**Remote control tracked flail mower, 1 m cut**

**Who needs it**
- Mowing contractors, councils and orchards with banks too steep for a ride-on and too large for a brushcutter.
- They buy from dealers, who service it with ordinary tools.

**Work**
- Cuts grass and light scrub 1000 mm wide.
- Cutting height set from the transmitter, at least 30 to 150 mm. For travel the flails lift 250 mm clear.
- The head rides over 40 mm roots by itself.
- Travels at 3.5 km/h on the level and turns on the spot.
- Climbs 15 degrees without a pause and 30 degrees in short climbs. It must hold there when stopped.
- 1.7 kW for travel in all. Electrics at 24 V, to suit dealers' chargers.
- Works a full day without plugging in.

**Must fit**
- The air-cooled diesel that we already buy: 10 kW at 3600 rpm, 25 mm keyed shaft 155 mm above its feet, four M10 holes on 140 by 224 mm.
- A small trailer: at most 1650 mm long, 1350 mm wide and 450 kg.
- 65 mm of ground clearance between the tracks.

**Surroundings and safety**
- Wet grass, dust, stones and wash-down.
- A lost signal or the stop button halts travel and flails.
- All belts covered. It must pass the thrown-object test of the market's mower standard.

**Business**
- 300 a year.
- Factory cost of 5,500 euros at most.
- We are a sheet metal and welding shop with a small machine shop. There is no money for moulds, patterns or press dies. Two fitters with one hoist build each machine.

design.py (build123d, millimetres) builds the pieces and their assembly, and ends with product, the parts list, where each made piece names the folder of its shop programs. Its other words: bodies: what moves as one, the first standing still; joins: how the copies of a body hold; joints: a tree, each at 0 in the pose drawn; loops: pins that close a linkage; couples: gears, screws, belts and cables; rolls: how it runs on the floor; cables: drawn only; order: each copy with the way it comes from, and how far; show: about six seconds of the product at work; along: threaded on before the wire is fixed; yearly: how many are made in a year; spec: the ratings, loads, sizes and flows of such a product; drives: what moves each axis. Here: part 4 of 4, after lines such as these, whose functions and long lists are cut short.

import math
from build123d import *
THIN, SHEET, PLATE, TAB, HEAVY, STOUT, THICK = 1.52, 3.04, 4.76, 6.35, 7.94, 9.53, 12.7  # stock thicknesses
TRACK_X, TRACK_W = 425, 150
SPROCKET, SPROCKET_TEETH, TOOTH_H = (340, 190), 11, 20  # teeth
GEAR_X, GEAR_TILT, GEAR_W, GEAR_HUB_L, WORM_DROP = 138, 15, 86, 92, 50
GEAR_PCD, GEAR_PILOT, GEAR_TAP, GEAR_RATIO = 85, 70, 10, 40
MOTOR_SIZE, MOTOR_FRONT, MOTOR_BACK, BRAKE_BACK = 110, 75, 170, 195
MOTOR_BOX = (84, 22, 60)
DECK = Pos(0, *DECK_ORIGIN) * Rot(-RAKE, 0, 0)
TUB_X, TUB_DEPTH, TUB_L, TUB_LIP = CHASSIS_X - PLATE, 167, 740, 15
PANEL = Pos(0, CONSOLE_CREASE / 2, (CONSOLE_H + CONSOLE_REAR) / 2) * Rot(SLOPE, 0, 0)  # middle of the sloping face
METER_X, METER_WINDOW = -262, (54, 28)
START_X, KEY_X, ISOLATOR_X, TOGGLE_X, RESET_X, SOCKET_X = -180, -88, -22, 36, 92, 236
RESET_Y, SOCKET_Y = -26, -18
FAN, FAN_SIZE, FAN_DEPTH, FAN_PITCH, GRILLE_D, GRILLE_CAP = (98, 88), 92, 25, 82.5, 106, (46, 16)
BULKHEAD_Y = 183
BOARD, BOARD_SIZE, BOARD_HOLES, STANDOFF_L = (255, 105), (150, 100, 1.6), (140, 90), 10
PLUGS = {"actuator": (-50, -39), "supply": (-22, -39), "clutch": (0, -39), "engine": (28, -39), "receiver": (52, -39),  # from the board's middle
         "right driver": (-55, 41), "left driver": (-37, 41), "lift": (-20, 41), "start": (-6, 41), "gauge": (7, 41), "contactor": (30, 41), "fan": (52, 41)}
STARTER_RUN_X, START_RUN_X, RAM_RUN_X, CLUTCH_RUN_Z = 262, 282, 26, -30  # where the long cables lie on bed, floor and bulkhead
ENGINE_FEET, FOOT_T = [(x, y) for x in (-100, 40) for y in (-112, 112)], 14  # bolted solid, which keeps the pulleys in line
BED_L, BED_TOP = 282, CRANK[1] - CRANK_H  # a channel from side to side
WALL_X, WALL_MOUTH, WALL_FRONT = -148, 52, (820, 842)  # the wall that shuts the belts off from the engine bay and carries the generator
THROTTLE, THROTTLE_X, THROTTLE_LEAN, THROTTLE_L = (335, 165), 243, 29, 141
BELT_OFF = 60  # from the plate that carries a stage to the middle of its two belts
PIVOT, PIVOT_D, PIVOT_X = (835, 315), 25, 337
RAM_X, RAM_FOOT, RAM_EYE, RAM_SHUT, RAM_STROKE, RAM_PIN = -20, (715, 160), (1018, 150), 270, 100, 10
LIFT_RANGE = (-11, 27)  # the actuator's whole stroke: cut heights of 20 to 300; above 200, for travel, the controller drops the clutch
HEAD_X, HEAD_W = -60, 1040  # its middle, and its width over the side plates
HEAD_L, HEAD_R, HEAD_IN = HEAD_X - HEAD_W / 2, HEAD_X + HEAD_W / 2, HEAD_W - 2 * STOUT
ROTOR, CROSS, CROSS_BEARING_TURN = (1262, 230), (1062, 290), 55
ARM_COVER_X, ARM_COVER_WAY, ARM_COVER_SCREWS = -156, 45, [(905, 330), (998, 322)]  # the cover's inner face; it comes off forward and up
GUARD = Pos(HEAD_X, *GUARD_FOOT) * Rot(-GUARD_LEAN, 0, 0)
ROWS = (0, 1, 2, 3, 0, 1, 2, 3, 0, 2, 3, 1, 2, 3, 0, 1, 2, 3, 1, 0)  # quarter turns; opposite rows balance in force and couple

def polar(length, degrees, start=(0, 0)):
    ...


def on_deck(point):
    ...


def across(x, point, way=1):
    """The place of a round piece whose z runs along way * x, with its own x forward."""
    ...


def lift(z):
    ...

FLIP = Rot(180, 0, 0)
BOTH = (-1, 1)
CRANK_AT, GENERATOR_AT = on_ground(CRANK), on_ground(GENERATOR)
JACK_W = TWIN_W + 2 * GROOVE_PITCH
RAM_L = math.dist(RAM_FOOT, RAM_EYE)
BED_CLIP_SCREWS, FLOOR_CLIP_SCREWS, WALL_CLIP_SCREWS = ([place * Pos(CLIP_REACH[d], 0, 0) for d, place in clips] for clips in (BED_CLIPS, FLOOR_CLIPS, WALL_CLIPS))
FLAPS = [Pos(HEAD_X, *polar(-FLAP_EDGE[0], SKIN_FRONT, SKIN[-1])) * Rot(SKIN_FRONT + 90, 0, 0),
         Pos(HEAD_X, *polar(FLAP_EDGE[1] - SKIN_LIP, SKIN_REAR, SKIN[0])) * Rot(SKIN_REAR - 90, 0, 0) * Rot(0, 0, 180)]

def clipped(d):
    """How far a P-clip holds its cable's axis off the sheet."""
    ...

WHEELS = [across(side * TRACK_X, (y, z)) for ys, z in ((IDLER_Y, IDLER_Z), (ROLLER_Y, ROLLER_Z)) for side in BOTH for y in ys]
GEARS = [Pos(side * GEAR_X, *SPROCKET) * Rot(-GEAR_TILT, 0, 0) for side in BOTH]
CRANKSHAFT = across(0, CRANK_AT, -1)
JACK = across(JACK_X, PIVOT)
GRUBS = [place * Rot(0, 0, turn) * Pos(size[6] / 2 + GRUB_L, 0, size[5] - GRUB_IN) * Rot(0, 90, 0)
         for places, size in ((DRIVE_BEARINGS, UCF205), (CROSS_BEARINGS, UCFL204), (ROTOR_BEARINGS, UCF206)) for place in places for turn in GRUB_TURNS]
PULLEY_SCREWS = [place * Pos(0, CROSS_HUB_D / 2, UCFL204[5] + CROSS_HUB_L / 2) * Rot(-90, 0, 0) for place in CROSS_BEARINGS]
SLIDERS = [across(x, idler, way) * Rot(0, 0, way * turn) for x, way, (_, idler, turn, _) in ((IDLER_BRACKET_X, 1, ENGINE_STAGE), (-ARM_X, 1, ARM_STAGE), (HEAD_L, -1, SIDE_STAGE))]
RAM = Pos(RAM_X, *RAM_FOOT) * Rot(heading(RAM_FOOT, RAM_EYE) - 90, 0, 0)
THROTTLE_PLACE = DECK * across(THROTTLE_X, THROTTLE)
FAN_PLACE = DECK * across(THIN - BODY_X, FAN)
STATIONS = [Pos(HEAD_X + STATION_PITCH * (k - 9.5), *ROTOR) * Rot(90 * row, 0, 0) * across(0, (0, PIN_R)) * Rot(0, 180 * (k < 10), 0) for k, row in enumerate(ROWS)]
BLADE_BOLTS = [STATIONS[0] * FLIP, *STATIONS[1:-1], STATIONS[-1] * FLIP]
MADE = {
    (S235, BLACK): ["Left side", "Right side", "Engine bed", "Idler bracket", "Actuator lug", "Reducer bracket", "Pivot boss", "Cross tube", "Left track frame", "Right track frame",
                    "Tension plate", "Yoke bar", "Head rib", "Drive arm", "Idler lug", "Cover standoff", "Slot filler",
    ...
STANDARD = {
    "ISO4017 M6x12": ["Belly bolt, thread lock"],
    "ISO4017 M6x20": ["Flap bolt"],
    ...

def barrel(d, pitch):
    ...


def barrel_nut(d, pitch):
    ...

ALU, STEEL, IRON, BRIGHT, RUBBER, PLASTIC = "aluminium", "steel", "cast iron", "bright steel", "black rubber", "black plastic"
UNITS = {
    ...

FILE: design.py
    "battery gauge 24 V, snap-in 54 x 28": {"Voltmeter": ("ABS", "#b9b4bd plastic", 35)},
    "push button 22 mm, 24 V 5 A": {"Start button": ("PA6", "#1f9a78 plastic", 40, barrel(22, 1.5))},
    "key switch 22 mm, 24 V 10 A": {"Key switch": ("PA6", PLASTIC, 70, barrel(22, 1.5))},
    "battery isolator and emergency stop switch 24 V 200 A, with red key": {
        "Isolator switch": ("PA6", PLASTIC, 150, barrel(36, 1.5)), "Isolator key": ("PA6", "#e0484a plastic", 18)},
    "toggle switch 12 mm, on-off-on, 24 V 10 A": {"Lift toggle switch": ("PA6", PLASTIC, 25, barrel(12, 0.75))},
    "resettable circuit breaker 22 mm, 24 V 10 A": {"Reset button": ("PA6", PLASTIC, 35, barrel(22, 1.5))},
    "charging socket 30 mm with cap, 24 V 10 A": {"Charging socket": ("PA6", PLASTIC, 40, barrel(30, 1.5))},
    "panel nut M22 x 1.5": {"Switch nut": ("PA6", PLASTIC, 2, barrel_nut(22, 1.5))},
    "panel nut M36 x 1.5": {"Isolator nut": ("PA6", PLASTIC, 3, barrel_nut(36, 1.5))},
    "panel nut M12 x 0.75": {"Toggle nut": ("brass", "nickel", 5, barrel_nut(12, 0.75))},
    "panel nut M30 x 1.5": {"Socket nut": ("PA6", PLASTIC, 2, barrel_nut(30, 1.5))},
}
PIECES = {name: {"folder": name.lower().replace(" ", "_"), "material": material, "finish": finish} for (material, finish), names in MADE.items() for name in names}
PIECES |= {name: {"bought": size} for size, names in STANDARD.items() for name in names}
PIECES |= {name: {"bought": unit, "material": part[0], "finish": part[1], "grams": part[2], **(part[3] if part[3:] else {})} for unit, parts in UNITS.items() for name, part in parts.items()}


def nth(k, *names):
    return [f"{name}-{k}" for name in names]


def some(name, first, last):
    return [f"{name}-{k}" for k in range(first, last + 1)]


def pair(k, *names):
    """The left and the right copy at place k."""
    return [copy for name in names for copy in some(name, 2 * k - 1, 2 * k)]


SIDES = {1: "left", 2: "right"}
TRACK_FRAMES = {1: "Left track frame-1", 2: "Right track frame-1"}
ARMS = nth(1, "Drive arm", "Lift arm")
WHEEL_COPIES = some("Idler", 1, 4) + some("Roller", 1, 6)
WHEEL_NAMES = [f"{side} {place}" for places in (("rear idler", "front idler"), ("roller 1", "roller 2", "roller 3")) for side in SIDES.values() for place in places]
BELT_IDLERS = {1: "engine belt idler", 2: "arm belt idler", 3: "side belt idler"}
IDLER_UNITS = {1: nth(1, "Belt idler hub", "Belt idler pulley"), **{k + 1: nth(k, "Grooved idler hub", "Grooved idler pulley") for k in (1, 2)}}
BLADES = {f"flail {k} {kind}": (copy, place) for k, place in enumerate(STATIONS, 1)
          for kind, copy in zip(("middle", "inner", "outer"), nth(k, "Straight blade") + pair(k, "Bent blade"))}
GEARMOTOR = ["Reducer housing", "Reducer output", "Track motor stator", "Track motor rotor", "Track motor brake", "Track motor terminal box"]
ENGINE_PARTS = nth(1, "Engine block", "Crankshaft", "Engine fan housing", "Recoil starter", "Fuel tank", "Fuel cap", "Rocker cover", "Silencer", "Air cleaner", "Starter motor")

BODIES = {
    "frame": nth(1, "Tub", "Clutch field"),
    **{f"{side} sprocket": nth(k, "Drive shaft", "Sprocket hub", "Sprocket", "Reducer output", "Drive bearing inner ring", "Drive spacer")
       + pair(k, "Grub screw", "Drive key", "End washer", "End bolt, thread lock") for k, side in SIDES.items()},
    **{f"{side} motor": nth(k, "Track motor rotor") for k, side in SIDES.items()},
    **{name: [copy] + pair(k, "Wheel bearing 2RS outer ring") for k, (name, copy) in enumerate(zip(WHEEL_NAMES, WHEEL_COPIES), 1)},
    "crankshaft": nth(1, "Crankshaft", "Crank key", "Crank pulley", "Clutch rotor", "Clutch bolt, thread lock"),
    "generator": ["Generator rotor-1"],
    "jackshaft": ["Jackshaft pulley-1"] + pair(1, "Jackshaft bearing 2RS outer ring"),
    **{name: IDLER_UNITS[k][1:] for k, name in BELT_IDLERS.items()},
    "actuator": ["Lift actuator body-1"],
    "actuator rod": ["Lift actuator rod-1"],
    "head": [*nth(1, "Head skin", "Baffle", "Drive side plate", "Idle side plate", "Rod lug", "Head rib", "Belt guard face", "Belt guard rim", "Arm belt cover", "Bearing cover",
                  "Guard hoop", "Guard rail", "Guard mesh", "Drive arm", "Lift arm", "Arm belt tray", "Arm cover cheek"), *nth(2, "Actuator pin", "Actuator pin nut"),
             *pair(1, "Flap", "Flap strip", "Skid cheek", "Slot filler", "Cover standoff", "Grooved idler hub"),
             *pair(1, "Arm boss", "Guard standoff", "Cross bearing housing", "Rotor bearing housing", "Belt guard screw, thread lock", "Arm cover screw, thread lock", "Skid", "Guard foot", "Arm belt", "Side belt"),
             *[copy for name in ("Pivot bush", "Cross bearing bolt, thread lock", "Skid bolt, thread lock", "Guard bolt, thread lock") for copy in some(name, 1, 4)],
             *[copy for k in (2, 3) for copy in nth(k, "Idler slider", "Idler stud", "Idler lug", "Adjuster bolt", "Adjuster nut", "Belt idler bolt, thread lock") + pair(k, "Slider washer", "Slider bolt, thread lock")],
             *some("Rotor bearing bolt, thread lock", 1, 8), *some("Bearing cover screw, thread lock", 1, 3), *some("Flap bolt", 1, 12), *some("Flap nut", 1, 12)],
    "cross shaft": ["Cross shaft-1"] + pair(1, "Cross key", "Cross pulley", "Cross bearing inner ring") + pair(3, "End washer", "End bolt, thread lock") + pair(1, "Pulley screw") + some("Grub screw", 5, 8),
    "flail rotor": [*nth(1, "Rotor tube", "Drive stub", "Idle stub", "Rotor key", "Rotor pulley"), *pair(1, "Wrap ring", "Rotor bearing inner ring"), *nth(7, "End washer", "End bolt, thread lock"),
                    *some("Grub screw", 9, 12), *[copy for k in range(1, len(ROWS) + 1) for copy in pair(k, "Lug") + nth(k, "Blade bush", "Blade bolt", "Blade nut")]],
    **{name: [copy] for name, (copy, _) in BLADES.items()},
    "fan": ["Fan rotor-1"],
    "throttle": nth(1, "Throttle lever", "Throttle knob", "Throttle boot"),
}


def joined(kind, to, copies):
    return [[copy, to, kind] for copy in copies]


# Weldments are coated whole after welding, though each piece lists its own coat
JOINS = [
    *[join for side in nth(1, "Left side", "Right side") for join in joined("weld", side, pair(1, "Cross tube") + nth(1, "Tub", "Bulkhead", "Engine bed"))],
    *joined("weld", "Tub-1", nth(1, "Bulkhead", "Engine bed", "Belt wall", "Generator bracket", "Throttle post") + pair(1, "Reducer bracket", "Battery stop")),
    *joined("weld", "Engine bed-1", nth(1, "Idler bracket", "Belt wall")), *joined("weld", "Bulkhead-1", nth(1, "Belt wall", "Generator bracket")),
    ["Generator bracket-1", "Belt wall-1", "weld"], *joined("weld", "Cross tube-1", pair(1, "Reducer bracket")),
    *joined("weld", "Cross tube-2", ["Actuator lug-1"]),
    *[join for k in SIDES for join in joined("weld", TRACK_FRAMES[k], pair(1, "Cross tube") + nth(k, "Tension plate"))],
    *[[*nth(k, "Yoke bar", "Yoke"), "weld"] for k in SIDES],
    *joined("weld", "Throttle brace-1", nth(1, "Throttle post", "Right side")),
    *[[*nth(k, "Pivot boss"), side, "weld"] for k, side in enumerate(nth(1, "Left side", "Right side"), 1)],
    *[[*nth(k, "Sprocket", "Sprocket hub"), "weld"] for k in SIDES],
    *[join for k, copy in enumerate(WHEEL_COPIES, 1) for join in joined("press", copy, pair(k, "Wheel bearing 2RS outer ring"))],
    *joined("press", "Jackshaft pulley-1", pair(1, "Jackshaft bearing 2RS outer ring")),
    *[[*nth(k, "Idler stud", "Idler slider"), "weld"] for k in BELT_IDLERS],
    *[[f"Idler lug-{k}", plate, "weld"] for k, plate in enumerate(nth(1, "Idler bracket", "Drive arm", "Drive side plate"), 1)],
    *joined("weld", "Head skin-1", nth(1, "Baffle", "Drive side plate", "Idle side plate", "Rod lug", "Head rib", "Arm belt tray") + ARMS),
    *joined("weld", "Baffle-1", nth(1, "Drive side plate", "Idle side plate") + ARMS),
    *joined("weld", "Drive arm-1", ["Arm belt tray-1"] + pair(1, "Cover standoff")), ["Arm cover cheek-1", "Arm belt cover-1", "weld"],
    *[join for k in SIDES for join in joined("weld", f"Skid cheek-{k}", nth(k, "Skid", "Slot filler"))],
    *joined("weld", "Drive side plate-1", pair(1, "Guard standoff")),
    *[join for k in SIDES for join in joined("weld", ARMS[k - 1], nth(k, "Arm boss")) + joined("press", f"Arm boss-{k}", pair(k, "Pivot bush"))],
    *joined("weld", "Rotor tube-1", nth(1, "Drive stub", "Idle stub") + pair(1, "Wrap ring") + some("Lug", 1, 2 * len(ROWS))),
    ["Belt guard rim-1", "Belt guard face-1", "weld"],
    *joined("weld", "Guard hoop-1", nth(1, "Guard rail", "Guard mesh") + pair(1, "Guard foot")), ["Guard mesh-1", "Guard rail-1", "weld"],
    *joined("weld", "Console-1", nth(1, "Left console cheek", "Right console cheek")),
    *joined("weld", "Hood-1", nth(1, "Left hood cheek", "Right hood cheek")),
    *joined("press", "Left console cheek-1", some("Cheek nut", 1, 2)), *joined("press", "Right console cheek-1", some("Cheek nut", 3, 4)),
    *joined("press", "Left hood cheek-1", some("Cheek nut", 5, 7)),
    *joined("press", "Console-1", some("Panel clinch nut", 1, 6)),
    *joined("press", "Bulkhead-1", some("Board standoff", 1, 4) + some("Electrics nut", 1, 12) + some("Hood nut", 1, 4)),
    *joined("press", "Tub-1", some("Lip nut", 1, 3)), *joined("press", "Belly plate-1", some("Belly nut", 1, 4)),
    ["Voltmeter-1", "Control panel-1", "snap"],
]


def spot(place, x=0, y=0, z=0):
    return [round(value, 3) for value in (place * Pos(x, y, z)).position]


def way_of(place, x=0, y=0, z=1):
    return [round(value, 6) for value in (place * Pos(x, y, z)).position - place.position]


def hinge(name, on, place, moves=None, **more):
    return {"name": name, "type": "hinge", "on": on, "moves": moves or name, "at": spot(place), "axis": way_of(place), **more}


JOINTS = [
    *[hinge(f"{side} track", "frame", across(way * TRACK_X, SPROCKET, -1), f"{side} sprocket") for way, side in zip(BOTH, SIDES.values())],
    *[hinge(f"{side} motor", "frame", place * Pos(0, -MOTOR_FRONT, -WORM_DROP) * Rot(90, 0, 0)) for place, side in zip(GEARS, SIDES.values())],
    *[hinge(name, "frame", place * FLIP) for name, place in zip(WHEEL_NAMES, WHEELS)],
    hinge("crankshaft", "frame", CRANKSHAFT),  # anticlockwise at its output end, so the flails sweep rearward over the ground
    hinge("generator", "frame", across(WALL_X, GENERATOR_AT)),
    hinge("jackshaft", "frame", JACK * lift(JACK_W / 2)),
    hinge("lift", "frame", across(0, PIVOT), "head", range=list(LIFT_RANGE)),
    hinge("actuator", "frame", across(RAM_X, RAM_FOOT), range=[-8, 17]),
    {"name": "actuator rod", "type": "slide", "on": "actuator", "moves": "actuator rod", "at": spot(RAM, z=RAM_SHUT), "axis": way_of(RAM),
     "range": [round(RAM_SHUT - RAM_L, 1), round(RAM_SHUT + RAM_STROKE - RAM_L, 1)]},
    hinge("cross shaft", "head", across(HEAD_L, CROSS)),
    hinge("flail rotor", "head", across(HEAD_X, ROTOR)),
    *[hinge(name, on, place * lift(BELT_OFF)) for name, on, place in zip(BELT_IDLERS.values(), ("frame", "head", "head"), SLIDERS)],
    *[hinge(name, "flail rotor", place, slack=True) for name, (_, place) in BLADES.items()],
    hinge("fan", "frame", FAN_PLACE * lift(FAN_DEPTH / 2)),
    hinge("throttle", "frame", THROTTLE_PLACE * lift(15), range=[0, 60], holds_by=nth(1, "Throttle housing", "Throttle lever")),
]


def belted(follows, drive, wheel, driver, band_copy, **more):
    return {"follows": follows, "drive": drive, "between": [wheel, driver], "belt": band_copy, **more}


COUPLES = [
    *[{"follows": f"{side} motor", "drive": f"{side} track", "ratio": GEAR_RATIO, "between": nth(k, "Track motor rotor", "Reducer output"), "unit": True} for k, side in SIDES.items()],
    *[belted(name, f"{side} track", copy, f"Sprocket-{k}", f"Track-{k}") for k, side in SIDES.items() for name, copy in zip(WHEEL_NAMES, WHEEL_COPIES) if name.startswith(side)],
    belted("generator", "crankshaft", "Generator rotor-1", "Crank pulley-1", "Generator belt-1"),
    belted("jackshaft", "crankshaft", "Jackshaft pulley-1", "Clutch rotor-1", "Engine belt-1"),  # the clutch stands engaged; without current its pulley is freed and braked
    belted("cross shaft", "jackshaft", "Cross pulley-2", "Jackshaft pulley-1", "Arm belt-1"),
    belted("flail rotor", "cross shaft", "Rotor pulley-1", "Cross pulley-1", "Side belt-1"),
    belted("engine belt idler", "crankshaft", "Belt idler pulley-1", "Clutch rotor-1", "Engine belt-2", crossed=True),
    belted("arm belt idler", "cross shaft", "Grooved idler pulley-1", "Cross pulley-2", "Arm belt-2"),
    belted("side belt idler", "cross shaft", "Grooved idler pulley-2", "Cross pulley-1", "Side belt-2"),
]
DRIVES = [  # a track motor gives 2.7 N m at 42 A, and the reducer passes 70 per cent
    *[{"joint": f"{side} track", "by": nth(k, "Track motor stator", "Track motor rotor"), "rated": 76, "peak": 160, "speed": 600, "brake": True} for k, side in SIDES.items()],
    {"joint": "crankshaft", "by": nth(1, "Engine block", "Crankshaft"), "rated": 26, "peak": 30, "speed": 21600},
    {"joint": "actuator rod", "by": nth(1, "Lift actuator body", "Lift actuator rod"), "rated": 6000, "peak": 7000, "speed": 5, "brake": True},  # held by its self-locking screw
    {"joint": "fan", "by": nth(1, "Fan frame", "Fan rotor"), "rated": 0.005, "peak": 0.01, "speed": 16200},
]


def cable(d, colour, *corners, ends_on="frame"):
    """A cable through corners on the deck, each bent at a little over three diameters."""
    points = [(DECK * Pos(*corner)).position for corner in corners]
    ways = [(b - a).normalized() for a, b in zip(points, points[1:])]
    stations = [(points[0], ways[0])]
    for point, before, after in zip(points[1:], ways, ways[1:]):
        reach = 3.2 * d * math.tan(math.radians(before.get_angle(after) / 2))
        stations += [(point - before * reach, before), (point + after * reach, after)]
    stations.append((points[-1], ways[-1]))
    through = [["frame", [round(value, 2) for value in point], [round(value, 4) for value in way]] for point, way in stations]
    through[-1][0] = ends_on
    return {"d": d, "finish": f"{colour} rubber", "through": through}


def under_panel(x, depth, y=0, lead=18):
    """A terminal under the sloping face, and the first corner of its lead."""
    return [tuple((PANEL * Pos(x, y, -z)).position) for z in (depth, depth + lead)]


def plug(name, lead, aside=0):
    """A plug on the board, and the first corner of its lead."""
    face = BULKHEAD_Y + SHEET - STANDOFF_L - BOARD_SIZE[2]
    return [(BOARD[0] + PLUGS[name][0] + aside, y, BOARD[1] + PLUGS[name][1]) for y in (face, face - lead)]


def to_gland(k, z, lead):
    x, *point = spot(GEARS[k], -MOTOR_BOX[0] / 2 - 10, -BRAKE_BACK - MOTOR_BOX[1] / 2, z - WORM_DROP)
    return [(x - lead, *on_deck(point)), (x, *on_deck(point))]


def to_actuator(lead):
    return [(x, *on_deck(point)) for x, *point in (spot(RAM, 46, 0, 22 - lead), spot(RAM, 46, 0, 22))]


# Rails
#   24 V: two 12 V 33 Ah batteries in series, charged by the generator (28 V 90 A) or, with 8 A, through socket, breaker and isolator.
#     Mowing on the level takes 35 A, both motors at their rating with clutch, contactor and fan 87 A, and 180 A flow for seconds.
#     Fuse 150 A, isolator (the stop switch) and contactor lie in the plus lead to the two drivers (25 mm2, then 16 mm2).
#     Each driver (50 A, 110 A peak, limited to 90 A) feeds its motor by an orange silicone cable (3 x 6 mm2), and its brake and Hall encoder by a black one.
#   24 V control, 10 A: from the isolator through breaker (10 A) and key switch to the board (fuse 10 A). MOSFETs switch the clutch (2.1 A) and, behind a fuse of 2 A
#     with the gauge, the contactor's coil (0.33 A) and the fan (0.13 A); two relays reverse the actuator (5 A), whose potentiometer comes back in the same cable.
#     Isolator, key, the transmitter's stop or a lost signal drop contactor, clutch and fuel solenoid, and the brakes close.
#   12 V: the starter battery, charged by the engine's coil; starter 150 A through a fuse of 200 A.
#     Two relays on the board close the start relay and the fuel solenoid of the engine's own fused harness.
#   5 V, 0.2 A: made on the board for the controller, the receiver, the start button, the lift switch and the drivers' inputs.
#   The controller's firmware and the hand transmitter are left out
CABLES = [
    cable(9, "black", (-152, 120, 13), (-152, 120, 44), (-70, 120, 44), (-70, 120, 13)),  # between the batteries
    cable(9, "red", (70, 120, 13), (70, 120, 75), (-24, 120, 75), (-24, 151, 75)),  # battery to fuse
    cable(9, "red", (-66, 151, 75), (-66, 108, 66), (-215, 108, 62), (-215, 40, 62), (ISOLATOR_X + 9, 40, 62), under_panel(ISOLATOR_X + 9, 54.5)[0]),  # fuse to isolator, with a loop for lifting the console
    cable(9, "red", under_panel(ISOLATOR_X - 9, 54.5)[0], (ISOLATOR_X - 9, 45, 86), (-245, 45, 86), (-245, 110, 98), (-111, 104, 114), (-111, 141, 114)),  # isolator to contactor, likewise
    cable(7, "red", (-115, 145, 136), (-150, 145, 136), (-190, 150, 172), (-235, 163, 172), (-235, 163, 143)),  # contactor to drivers
    cable(7, "red", (-111, 145, 140), (-111, 145, 178), (120, 163, 178), (120, 163, 143)),
    cable(7, "black", (-292, 120, 13), (-292, 120, 168), (-265, 163, 168), (-265, 163, 143)),  # drivers' returns
    cable(7, "black", (-292, 112, 9), (-292, 88, 33), (90, 88, 33), (90, 116, 167), (90, 163, 167), (90, 163, 143)),
    cable(7, "red", (-73, 245, 82), (-76, 245, 31), (-84, 215, 31), (-84, 156, 31), (-68, 155, 72)),  # generator
    cable(7, "black", (-108, 245, 82), (-104, 245, 25), (-96, 215, 25), (-96, 150, 25), (-230, 150, 14), (-284, 122, 9)),
    cable(9, "red", (152, 120, 13), (152, 120, 46), (216, 120, 42), (216, 165, 28), (216, 252, 28), (151, 252, 35), (151, 218, 35)),  # starter battery to its fuse
    cable(9, "red", (109, 218, 35), (109, 262, 35), *[(STARTER_RUN_X, y, BED_TOP + clipped(9)) for y in (295, 705)], (STARTER_RUN_X, 745, 60), (130, 745, 174), (-45, 745, 174), (-45, 699, 174)),  # starter
    cable(9, "black", (292, 120, 13), (292, 120, 46), (228, 120, 42), (228, 165, 28), (228, 295, 28), (20, 400, 20), (20, 468, 20)),
    cable(12, "#b4502c", (-289, 164, 55), (-289, 164, -215), *to_gland(0, 12, 99)),  # motors
    cable(12, "#b4502c", (58, 164, 55), (58, 164, -205), (52, 25, -250), (50, 25, -342), (45, 104, -342), *to_gland(1, 12, 41)),
    cable(6, "black", (-278, 164, 55), (-278, 164, -260), *to_gland(0, -12, 70)),  # Hall encoders and brakes
    cable(6, "black", (69, 164, 55), (69, 164, -205), (64, 150, -286), *to_gland(1, -12, 22)),
    cable(7, "black", *plug("actuator", 26), (200, 164, -130), (200, 164, -195), *[(RAM_RUN_X, y, -TUB_DEPTH - clipped(7)) for y in (215, 410)], (RAM_RUN_X, 480, -215), *to_actuator(90), ends_on="actuator"),
    cable(5, "black", *plug("clutch", 18), (250, 156, 10), *[(x, BULKHEAD_Y - clipped(5), CLUTCH_RUN_Z) for x in (235, -205)], (-235, 150, -15), (-235, 160, 28), (-235, 230, 28), (-263, 440, 90), (-263, 498, 90)),
    cable(4, "black", *plug("engine", 16, 4), (279, 160, 33), (279, 250, 33), (30, 370, 130), (30, 420, 130)),  # fuel solenoid
    cable(5, "black", *plug("engine", 24, -4), (287, 150, 27), (287, 250, 27), *[(START_RUN_X, y, BED_TOP + clipped(5)) for y in (295, 715)], (START_RUN_X, 757, 65), (135, 757, 186), (10, 757, 186), (10, 714, 183)),  # start
    cable(4, "black", *plug("receiver", 16), (290, 158, 34), (290, 202, 34), (235, 202, 58), (235, 202, 83)),
    cable(4, "grey", *plug("right driver", 18), (180, 156, 120), (160, 156, 120)),
    cable(4, "grey", *plug("left driver", 38), (140, 136, 156), (-150, 130, 156), (-165, 130, 122), (-170, 158, 122), (-195, 158, 122)),
    cable(3, "black", *plug("contactor", 44), (265, 130, 128), (-70, 130, 128), (-70, 165, 125), (-89, 165, 125)),
    cable(3, "black", *plug("fan", 50), (307, 124, 182), (-320, 124, 182), (-355, 124, 160), (-355, 124, 134)),
    cable(4, "grey", *under_panel(TOGGLE_X, 30.5), (TOGGLE_X, 104, 146), *plug("lift", 70)[::-1]),
    cable(3, "grey", *under_panel(START_X, 43.5), (START_X, 110, 125), (START_X, 110, 176), (230, 110, 176), *plug("start", 60)[::-1]),
    cable(3, "grey", *under_panel(METER_X, 20.5), (METER_X, 100, 140), (METER_X, 100, 172), (240, 100, 172), *plug("gauge", 74)[::-1]),
    cable(3.5, "red", under_panel(ISOLATOR_X - 13, 51)[0], (-48, 82, 116), (-48, 76, 96), (RESET_X - 4, 76, 96), *under_panel(RESET_X - 4, 40, RESET_Y)[:1]),  # isolator to breaker
    cable(3.5, "red", under_panel(RESET_X + 4, 40, RESET_Y)[0], (RESET_X + 6, 70, 86), (KEY_X + 4, 70, 86), under_panel(KEY_X + 4, 48.5)[0]),  # breaker to key
    cable(3.5, "red", under_panel(KEY_X - 4, 48.5)[0], (KEY_X - 6, 76, 50), (231, 76, 50), *plug("supply", 40, -2)[::-1]),  # key to board
    cable(3.5, "black", *plug("supply", 34, 2), (240, 80, 40), (-305, 80, 40), (-299, 116, 9)),
    cable(3.5, "red", under_panel(SOCKET_X - 5, 36, SOCKET_Y)[0], (SOCKET_X - 5, 58, 102), (RESET_X + 22, 58, 102), under_panel(RESET_X + 5, 40, RESET_Y - 3)[0]),  # charging socket to breaker
    cable(3.5, "black", under_panel(SOCKET_X + 5, 36, SOCKET_Y)[0], (SOCKET_X + 5, 74, 32), (-280, 74, 32), (-287, 114, 9)),
    cable(5, "black", (THROTTLE_X + 15, THROTTLE[0], THROTTLE[1] - 33), (THROTTLE_X + 15, THROTTLE[0], 70), (THROTTLE_X + 15, 410, 60), (35, 410, 60), (35, 468, 60)),  # Bowden cable to the governor
]

RIGHT, LEFT, FRONT, REAR, UP, DOWN = (1, 0, 0), (-1, 0, 0), (0, 1, 0), (0, -1, 0), (0, 0, 1), (0, 0, -1)
DECK_UP, DECK_DOWN, DECK_FRONT, DECK_REAR = way_of(DECK), way_of(DECK, z=-1), way_of(DECK, 0, 1, 0), way_of(DECK, 0, -1, 0)
PANEL_UP, PANEL_DOWN = way_of(DECK * PANEL), way_of(DECK * PANEL, z=-1)
OUTWARD, INWARD = {1: LEFT, 2: RIGHT}, {1: RIGHT, 2: LEFT}


def put(copies, way=None, travel=0):
    return {"put": [copies] if isinstance(copies, str) else copies, **({"from": list(way), "travel": travel} if way else {})}


def guided(copies, *moves):
    """Its moves, each a direction and a length, count from its place outward."""
    return {**put(copies), "path": [[round(length * part, 3) for part in way] for way, length in moves]}


def wound(copies):
    """Belts and tracks are endless, and are looped over their slackened wheels from the side"""
    return {**put(copies), "in_place": "wound"}


def group(name, *steps):
    return {"group": name, "steps": list(steps)}


def fastened(way, travel, *layers):
    """Washers, then bolts, and so on, all from one side."""
    return [put(layer, way, travel) for layer in layers]


def bearing_steps(k, name, *moves):
    """The k-th flange bearing, with its grub screws."""
    screws = [put(f"Grub screw-{n}", way_of(GRUBS[n - 1]), 8) for n in (2 * k - 1, 2 * k)]
    return [group(f"bearing {k}", put(nth(2 - k % 2, f"{name} bearing housing", f"{name} bearing inner ring")), *screws), guided(f"@bearing {k}", *moves)]


def wheel_steps(k):
    left, right = (nth(end, "Wheel bearing 2RS inner ring", "Wheel bearing 2RS outer ring") for end in (2 * k - 1, 2 * k))
    front = "front" in WHEEL_NAMES[k - 1]
    way, travel = (FRONT, 120) if front else (DOWN, 110)
    rings = pair(sum(("front" in name) == front for name in WHEEL_NAMES[:k]), "Axle shim" if front else "Axle spacer")
    return [group(f"wheel {k}", put(WHEEL_COPIES[k - 1]), put(left, LEFT, 15), put(f"Wheel axle-{k}", RIGHT, 100), put(right, RIGHT, 20), put(rings[0], LEFT, 8), put(rings[1], RIGHT, 8)),
            put(f"@wheel {k}", way, travel),
            *fastened(LEFT, 30, *nth(2 * k - 1, "Axle washer", "Axle bolt, thread lock")), *fastened(RIGHT, 30, *nth(2 * k, "Axle washer", "Axle bolt, thread lock"))]


def tensioner_steps(k):
    nuts = some("Tension nut", 3 * k - 2, 3 * k)
    return [group(f"yoke {k}", put(f"Yoke-{k}"), put(f"Yoke bar-{k}", REAR, 10), put(f"Tension bolt-{k}", FRONT, 180), *fastened(REAR, 100, *nuts[:2])), put(f"@yoke {k}", FRONT, 220), put(nuts[2], REAR, 35)]


def track_drive_steps(k):
    out, back = OUTWARD[k], INWARD[k]
    return [guided(nth(k, *GEARMOTOR), (back, 6), (DOWN, 160)), put(some("Reducer bolt, thread lock", 4 * k - 3, 4 * k), out, 25),
            put(f"Drive spacer-{k}", out, 320), *bearing_steps(k, "Drive", (out, 180)),
            put(some("Drive bearing bolt", 4 * k - 3, 4 * k), out, 50), put(some("Drive bearing nut", 4 * k - 3, 4 * k), back, 20),
            group(f"sprocket {k}", put(f"Sprocket hub-{k}"), put(f"Sprocket-{k}", out, 25)), guided(f"@sprocket {k}", (UP, 60), (out, 130)),
            put(f"Drive shaft-{k}", out, 390),
            *fastened(back, 55, *nth(2 * k - 1, "Drive key", "End washer", "End bolt, thread lock")), *fastened(out, 55, *nth(2 * k, "Drive key", "End washer", "End bolt, thread lock"))]


def belt_idler_steps(k):
    """The adjuster stands in its lug first, and screws into the stud as the slider comes along it."""
    out, tail = way_of(SLIDERS[k - 1]), way_of(SLIDERS[k - 1], 1, 0, 0)
    adjuster = [put(f"Adjuster bolt-{k}", way_of(SLIDERS[k - 1], -1, 0, 0), 95), put(f"Adjuster nut-{k}", tail, 90)]
    slider = [put(f"Idler slider-{k}"), put(f"Idler stud-{k}", out, 10)]
    pulley = [guided(layer, (out, 110), (tail, 250)) for layer in (IDLER_UNITS[k], f"Belt idler bolt, thread lock-{k}")]
    clamps = [pair(k, "Slider washer"), pair(k, "Slider bolt, thread lock")]
    if k == 1:
        return [*adjuster, group("belt idler 1", *slider, *pulley), guided("@belt idler 1", (tail, 55), (DECK_REAR, 30), (DECK_UP, 300)),
                *[guided(layer, (out, 22), (DECK_REAR, 120), (DECK_UP, 300)) for layer in clamps]]
    return [*adjuster, group(f"belt idler {k}", *slider), put(f"@belt idler {k}", tail, 250), *fastened(out, 22, *clamps), *pulley]


def flap_steps(k):
    bolts, nuts = (some(name, 6 * k - 5, 6 * k) for name in ("Flap bolt", "Flap nut"))
    return [*fastened(way_of(FLAPS[k - 1], 0, 1, 0), 25, *nth(k, "Flap", "Flap strip"), bolts), put(nuts, way_of(FLAPS[k - 1], 0, -1, 0), 12)]


def skid_steps(k):
    return [group(f"skid {k}", put(f"Skid-{k}"), put(f"Skid cheek-{k}", UP, 60), put(f"Slot filler-{k}", INWARD[k], 15)), put(f"@skid {k}", DOWN, 160),
            put(pair(k, "Skid bolt, thread lock"), OUTWARD[k], 20)]


def flail_steps(k):
    place, bolted = STATIONS[k - 1], BLADE_BOLTS[k - 1]
    out, back, radial = way_of(place), way_of(place, z=-1), way_of(place, 0, 1, 0)
    inner, outer = pair(k, "Bent blade")
    return [group(f"flail {k}", put(f"Blade bush-{k}"), put(f"Straight blade-{k}", out, 12), put(inner, back, 10), put(outer, out, 10)),
            put(f"@flail {k}", radial, 40), put(f"Blade bolt-{k}", way_of(bolted), 47), put(f"Blade nut-{k}", way_of(bolted, z=-1), 20)]


def clip_steps():
    def clips(name, *numbers):
        return [nth(k, f"{name} cable clip", f"{name} clip liner") for k in numbers]

    tapped = zip(clips("Starter", 1, 2) + clips("Control", 1, 2), some("Bed clip screw, thread lock", 1, 4))
    bolted = enumerate(zip(clips("Actuator", 1, 2) + clips("Control", 3, 4, 5), FLOOR_CLIP_SCREWS + WALL_CLIP_SCREWS), 1)
    return [*[step for layers in tapped for step in fastened(DECK_UP, 16, *layers)],
            *[step for k, (copy, place) in bolted
              for step in (put(copy, way_of(DECK * place), 16), guided(f"Clip screw-{k}", (way_of(DECK * place), 30), (DECK_DOWN if k < 3 else DECK_UP, 300)), put(f"Clip nut-{k}", way_of(DECK * place, z=-1), 10))]]


CHASSIS_ORDER = [
    put(pair(1, "Cross tube")), put("Actuator lug-1", (0, -0.6, 0.8), 50), put(nth(1, "Left side", "Right side"), UP, 30),
    group("tub", put("Tub-1"), put(some("Lip nut", 1, 3), DECK_FRONT, 10)), put("@tub", DECK_UP, 175),
    group("bulkhead", put("Bulkhead-1"), put(some("Board standoff", 1, 4), DECK_FRONT, 12), put(some("Electrics nut", 1, 8), DECK_FRONT, 10),
          put(some("Electrics nut", 9, 12) + pair(2, "Hood nut"), DECK_REAR, 10), put(pair(1, "Hood nut"), RIGHT, 10)), put("@bulkhead", DECK_UP, 190),
    put("Engine bed-1", DECK_UP, 170), put("Belt wall-1", DECK_UP, 360), put("Generator bracket-1", DECK_UP, 360), put(nth(1, "Idler bracket", "Throttle post") + pair(1, "Battery stop"), DECK_UP, 170),
    put("Idler lug-1", RIGHT, 20), guided(pair(1, "Reducer bracket"), (REAR, 80), (DOWN, 200)),
    put("Throttle brace-1", DECK_UP, 220),
    *[step for k in SIDES for step in (put(f"Pivot boss-{k}", OUTWARD[k], 60), put(TRACK_FRAMES[k], OUTWARD[k], 20), put(f"Tension plate-{k}", DOWN, 85))],
    *clip_steps(),  # they are closed round their cables at wiring
    *[step for k in SIDES for step in tensioner_steps(k)],
    *[step for k in range(1, len(WHEELS) + 1) for step in wheel_steps(k)],
    *[step for k in SIDES for step in track_drive_steps(k)],
]
ROTOR_ORDER = [
    put("Rotor tube-1"), *fastened(LEFT, 80, "Drive stub-1"), put("Wrap ring-1", LEFT, 100), put("Idle stub-1", RIGHT, 30), put("Wrap ring-2", RIGHT, 65),
    *[put([copy for k, row in enumerate(ROWS, 1) if row == turn for copy in pair(k, "Lug")], way_of(Rot(90 * turn, 0, 0)), 20) for turn in range(4)],
    *[step for k in range(1, len(ROWS) + 1) for step in flail_steps(k)],
]
HEAD_ORDER = [
    put("Head skin-1"), put("Head rib-1", (0, 0.8, -0.6), 120), put("Baffle-1", LEFT, HEAD_W), put("Drive side plate-1", LEFT, 20), put(ARMS, (0, -0.6, 0.8), 250),
    put("Idle side plate-1", RIGHT, 20),  # it shuts the rear box once the lift arm is welded to the baffle
    put("Rod lug-1", REAR, 50), put(pair(1, "Guard standoff") + ["Idler lug-3"], LEFT, 20), put(pair(1, "Cover standoff") + ["Idler lug-2"], RIGHT, 20), put("Arm belt tray-1", DOWN, 150),
    *[step for k in SIDES for step in (put(f"Arm boss-{k}", INWARD[k], 40), put(f"Pivot bush-{2 * k - 1}", INWARD[k], 20), put(f"Pivot bush-{2 * k}", OUTWARD[k], 20))],
    group("rotor", *ROTOR_ORDER), put("@rotor", DOWN, 300),
    *[step for k in SIDES for step in (*bearing_steps(4 + k, "Rotor", (OUTWARD[k], 110)), put(some("Rotor bearing bolt, thread lock", 4 * k - 3, 4 * k), OUTWARD[k], 30))],
    guided("Rotor key-1", (FRONT, 5), (LEFT, 40)), *fastened(LEFT, 40, "Rotor pulley-1", *nth(7, "End washer", "End bolt, thread lock")),
    *bearing_steps(3, "Cross", (LEFT, 110)), put(pair(1, "Cross bearing bolt, thread lock"), LEFT, 30),
    *bearing_steps(4, "Cross", (RIGHT, 5), (UP, 150)), guided(pair(2, "Cross bearing bolt, thread lock"), (RIGHT, 48), (UP, 200)),
    put("Cross shaft-1", LEFT, 480),
    *fastened(LEFT, 50, *nth(1, "Cross pulley", "Cross key"), *nth(5, "End washer", "End bolt, thread lock")),
    guided("Cross pulley-2", (RIGHT, 48), (UP, 150)), *fastened(RIGHT, 35, "Cross key-2", *nth(6, "End washer", "End bolt, thread lock")),
    *[put(f"Pulley screw-{k}", way_of(place), 10) for k, place in enumerate(PULLEY_SCREWS, 1)],
    *belt_idler_steps(2), *belt_idler_steps(3), wound(pair(1, "Side belt")),
    group("belt guard", put("Belt guard face-1"), put("Belt guard rim-1", RIGHT, 10)), put("@belt guard", LEFT, 110), put(pair(1, "Belt guard screw, thread lock"), LEFT, 15),
    *fastened(RIGHT, 70, "Bearing cover-1", some("Bearing cover screw, thread lock", 1, 3)),
    *skid_steps(1), *skid_steps(2), *flap_steps(1), *flap_steps(2),
    group("guard", put("Guard hoop-1"), put("Guard rail-1", way_of(GUARD, 0, 1, 0), 30), put("Guard mesh-1", way_of(GUARD, 0, 1, 0), 30), put(pair(1, "Guard foot"), way_of(GUARD, z=-1), 50)),
    put("@guard", way_of(GUARD), 100), *[put(pair(k, "Guard bolt, thread lock"), OUTWARD[k], 20) for k in SIDES],
]

LIFT_ORDER = [
    put(nth(1, "Lift actuator body", "Lift actuator rod"), FRONT, 250), guided("Actuator pin-1", (LEFT, 45), (REAR, 50), (DOWN, 150)),
    guided("Actuator pin nut-1", (RIGHT, 15), (REAR, 50), (DOWN, 150)),
    group("head", *HEAD_ORDER), put("@head", FRONT, 250), guided("Actuator pin-2", (LEFT, 45), (DOWN, 150)), guided("Actuator pin nut-2", (RIGHT, 15), (DOWN, 150)),
    group("jackshaft", put("Jackshaft pulley-1"), *[put(nth(k, "Jackshaft bearing 2RS inner ring", "Jackshaft bearing 2RS outer ring"), OUTWARD[k], 20) for k in SIDES]),
    guided("@jackshaft", (UP, 60), ((0, *polar(1, 30)), 150), (UP, 150)), put("Collar-1", UP, 150), guided("Pivot stub-1", (RIGHT, 200), (FRONT, 100), (UP, 150)),
    wound(pair(1, "Arm belt", "Engine belt")),  # to change them, take off hood and cover, slacken the idlers and slide the sleeve to the right
    guided("Pivot sleeve-1", (RIGHT, 60), (FRONT, 100), (UP, 150)), put("Collar-2", UP, 150), put("Pivot shaft-1", RIGHT, 510),
    guided(pair(1, "Collar screw") + some("Sleeve screw, thread lock", 1, 4), (FRONT, 14), (UP, 80), (FRONT, 100), (UP, 100)),
    *fastened(LEFT, 40, *nth(8, "End washer", "End bolt, thread lock")), *fastened(RIGHT, 40, *nth(9, "End washer", "End bolt, thread lock")),
    group("arm cover", put("Arm belt cover-1"), put("Arm cover cheek-1", RIGHT, 10)), guided("@arm cover", ((0, *polar(1, ARM_COVER_WAY)), 52), (UP, 138), (LEFT, 20), (UP, 150)),
    put(pair(1, "Arm cover screw, thread lock"), RIGHT, 15),
]
ENGINE_ORDER = [
    guided(nth(1, "Generator stator", "Generator rotor"), (RIGHT, 46), (DECK_UP, 300)), *fastened(LEFT, 30, pair(1, "Generator washer"), pair(1, "Generator bolt, thread lock")),
    put("Generator hinge bolt-1", RIGHT, 40), guided("Generator hinge nut-1", (LEFT, 20), (DECK_FRONT, 100), (DECK_UP, 300)),
    *belt_idler_steps(1),
    guided(ENGINE_PARTS, (DECK_UP, 10), (RIGHT, 112), (DECK_UP, 400)), put(some("Engine bolt", 1, 4), DECK_DOWN, 140),
    *[guided(f"Engine nut-{k}", (DECK_UP, 18), (DECK_REAR, 60), (RIGHT, 140 - x), (DECK_REAR, 40), (DECK_UP, 200)) if y < 0 else guided(f"Engine nut-{k}", (DECK_UP, 18), (DECK_FRONT, 80), (DECK_UP, 60), (DECK_FRONT, 150))
      for k, (x, y) in enumerate(ENGINE_FEET, 1)],
    guided("Crank key-1", (FRONT, 10), (LEFT, 220)), *fastened(LEFT, 220, "Crank pulley-1", nth(1, "Clutch rotor", "Clutch field"), "Clutch bolt, thread lock-1"),
    put("Torque arm pin, thread lock-1", LEFT, 25), wound("Generator belt-1"),
    put(nth(1, "Throttle housing", "Throttle lever", "Throttle knob", "Throttle boot"), RIGHT, 40), put(pair(1, "Throttle screw, thread lock"), LEFT, 15),
]
PANEL_DEVICES = [("Start button-1", "Switch nut-1"), ("Key switch-1", "Switch nut-2"), ("Lift toggle switch-1", "Toggle nut-1"),
                 (nth(1, "Isolator switch", "Isolator key"), "Isolator nut-1"), ("Reset button-1", "Switch nut-3"), ("Charging socket-1", "Socket nut-1")]
COVER_ORDER = [
    put(some("Grommet", 1, 3), DECK_UP, 10), put(some("Grommet", 4, 7), DECK_REAR, 10),
    put(pair(1, "Traction battery") + ["Starter battery-1"], DECK_UP, 190), put("Battery bar-1", DECK_UP, 30), put(pair(1, "Battery bolt"), DECK_UP, 205), put(pair(1, "Battery nut"), DECK_DOWN, 15),
    *fastened(DECK_REAR, 30, pair(1, "Motor driver") + nth(1, "Contactor", "Main fuse"), some("Electrics screw, thread lock", 1, 8), "Control board-1", some("Board screw", 1, 4)),
    put(nth(1, "Receiver", "Starter fuse"), DECK_FRONT, 20), guided(pair(1, "Receiver screw") + pair(5, "Electrics screw, thread lock"), (DECK_FRONT, 35), (DECK_UP, 200)),
    group("console", put("Console-1"), put("Left console cheek-1", LEFT, 40), put("Right console cheek-1", RIGHT, 40),
          put(some("Cheek nut", 1, 4), DECK_UP, 10), put(some("Panel clinch nut", 1, 6), PANEL_DOWN, 10),
          *fastened(PANEL_UP, 25, "Control panel-1", some("Panel screw, thread lock", 1, 6), "Voltmeter-1"),
          *[step for device, nut in PANEL_DEVICES for step in (put(device, PANEL_UP, 60), put(nut, PANEL_DOWN, 60))],
          group("grille", put("Grille-1"), put("Grille cap-1", LEFT, 10), put("Grille cap screw-1", RIGHT, 12)), put("@grille", LEFT, 10),
          put(nth(1, "Fan frame", "Fan rotor"), RIGHT, 30), put(some("Fan screw", 1, 4), LEFT, 40), put(some("Fan nut", 1, 4), RIGHT, 12)),
    group("hood", put("Hood-1"), put("Left hood cheek-1", LEFT, 40), put("Right hood cheek-1", RIGHT, 20), put(some("Cheek nut", 5, 7), DECK_UP, 10)),
    guided("@hood", (DECK_UP, 8), (DECK_FRONT, 3), (LEFT, 19), (DECK_UP, 400)), put(some("Deck screw, thread lock", 5, 7), DECK_DOWN, 15),
    put(some("Hood screw, thread lock", 1, 2), LEFT, 12), put(some("Hood screw, thread lock", 3, 4), DECK_FRONT, 12),
    put("@console", DECK_UP, 220), put(some("Deck screw, thread lock", 1, 4), DECK_DOWN, 15), put(some("Lip screw, thread lock", 1, 3), DECK_REAR, 12),
    group("belly", put("Belly plate-1"), *[put(pair(k, "Belly nut"), INWARD[k], 10) for k in SIDES]), put("@belly", DOWN, 70),
    *[guided(pair(k, "Belly bolt, thread lock"), (OUTWARD[k], 15), (DOWN, 120)) for k in SIDES], wound(pair(1, "Track")),
]

product = {
    "name": "Remote control tracked flail mower",
    "yearly": 300,
    "pieces": PIECES,
    "bodies": BODIES,
    "joins": JOINS,
    "joints": JOINTS,
    "loops": [{"between": ["actuator rod", "head"], "at": [RAM_X, *RAM_EYE], "axis": list(RIGHT)}],  # the head's weight holds the slot's front end on the pin, until rising ground lifts the skids
    "couples": COUPLES,
    "drives": DRIVES,
    "rolls": {"along": list(FRONT), "wheels": [[f"{side} track", f"Sprocket-{k}"] for k, side in SIDES.items()]},  # the raised sprockets reach the ground through the tracks
    "cables": CABLES,
    "order": CHASSIS_ORDER + ENGINE_ORDER + LIFT_ORDER + COVER_ORDER,
    "show": [
        {"move": {"actuator rod": 64, "throttle": 30}, "seconds": 1.2},
        {"move": {"left track": 180, "right track": -180}, "seconds": 1},
        {"move": {"actuator rod": 0, "crankshaft": 720}, "seconds": 1.3},
        {"move": {"roll": 700, "crankshaft": 3600, "fan": 2160}, "seconds": 2.5, "steady": True},
    ],
    "spec": {"size": [1430, 1250, None], "grams": 375000, "volts": 24, "watts": 1700},
}
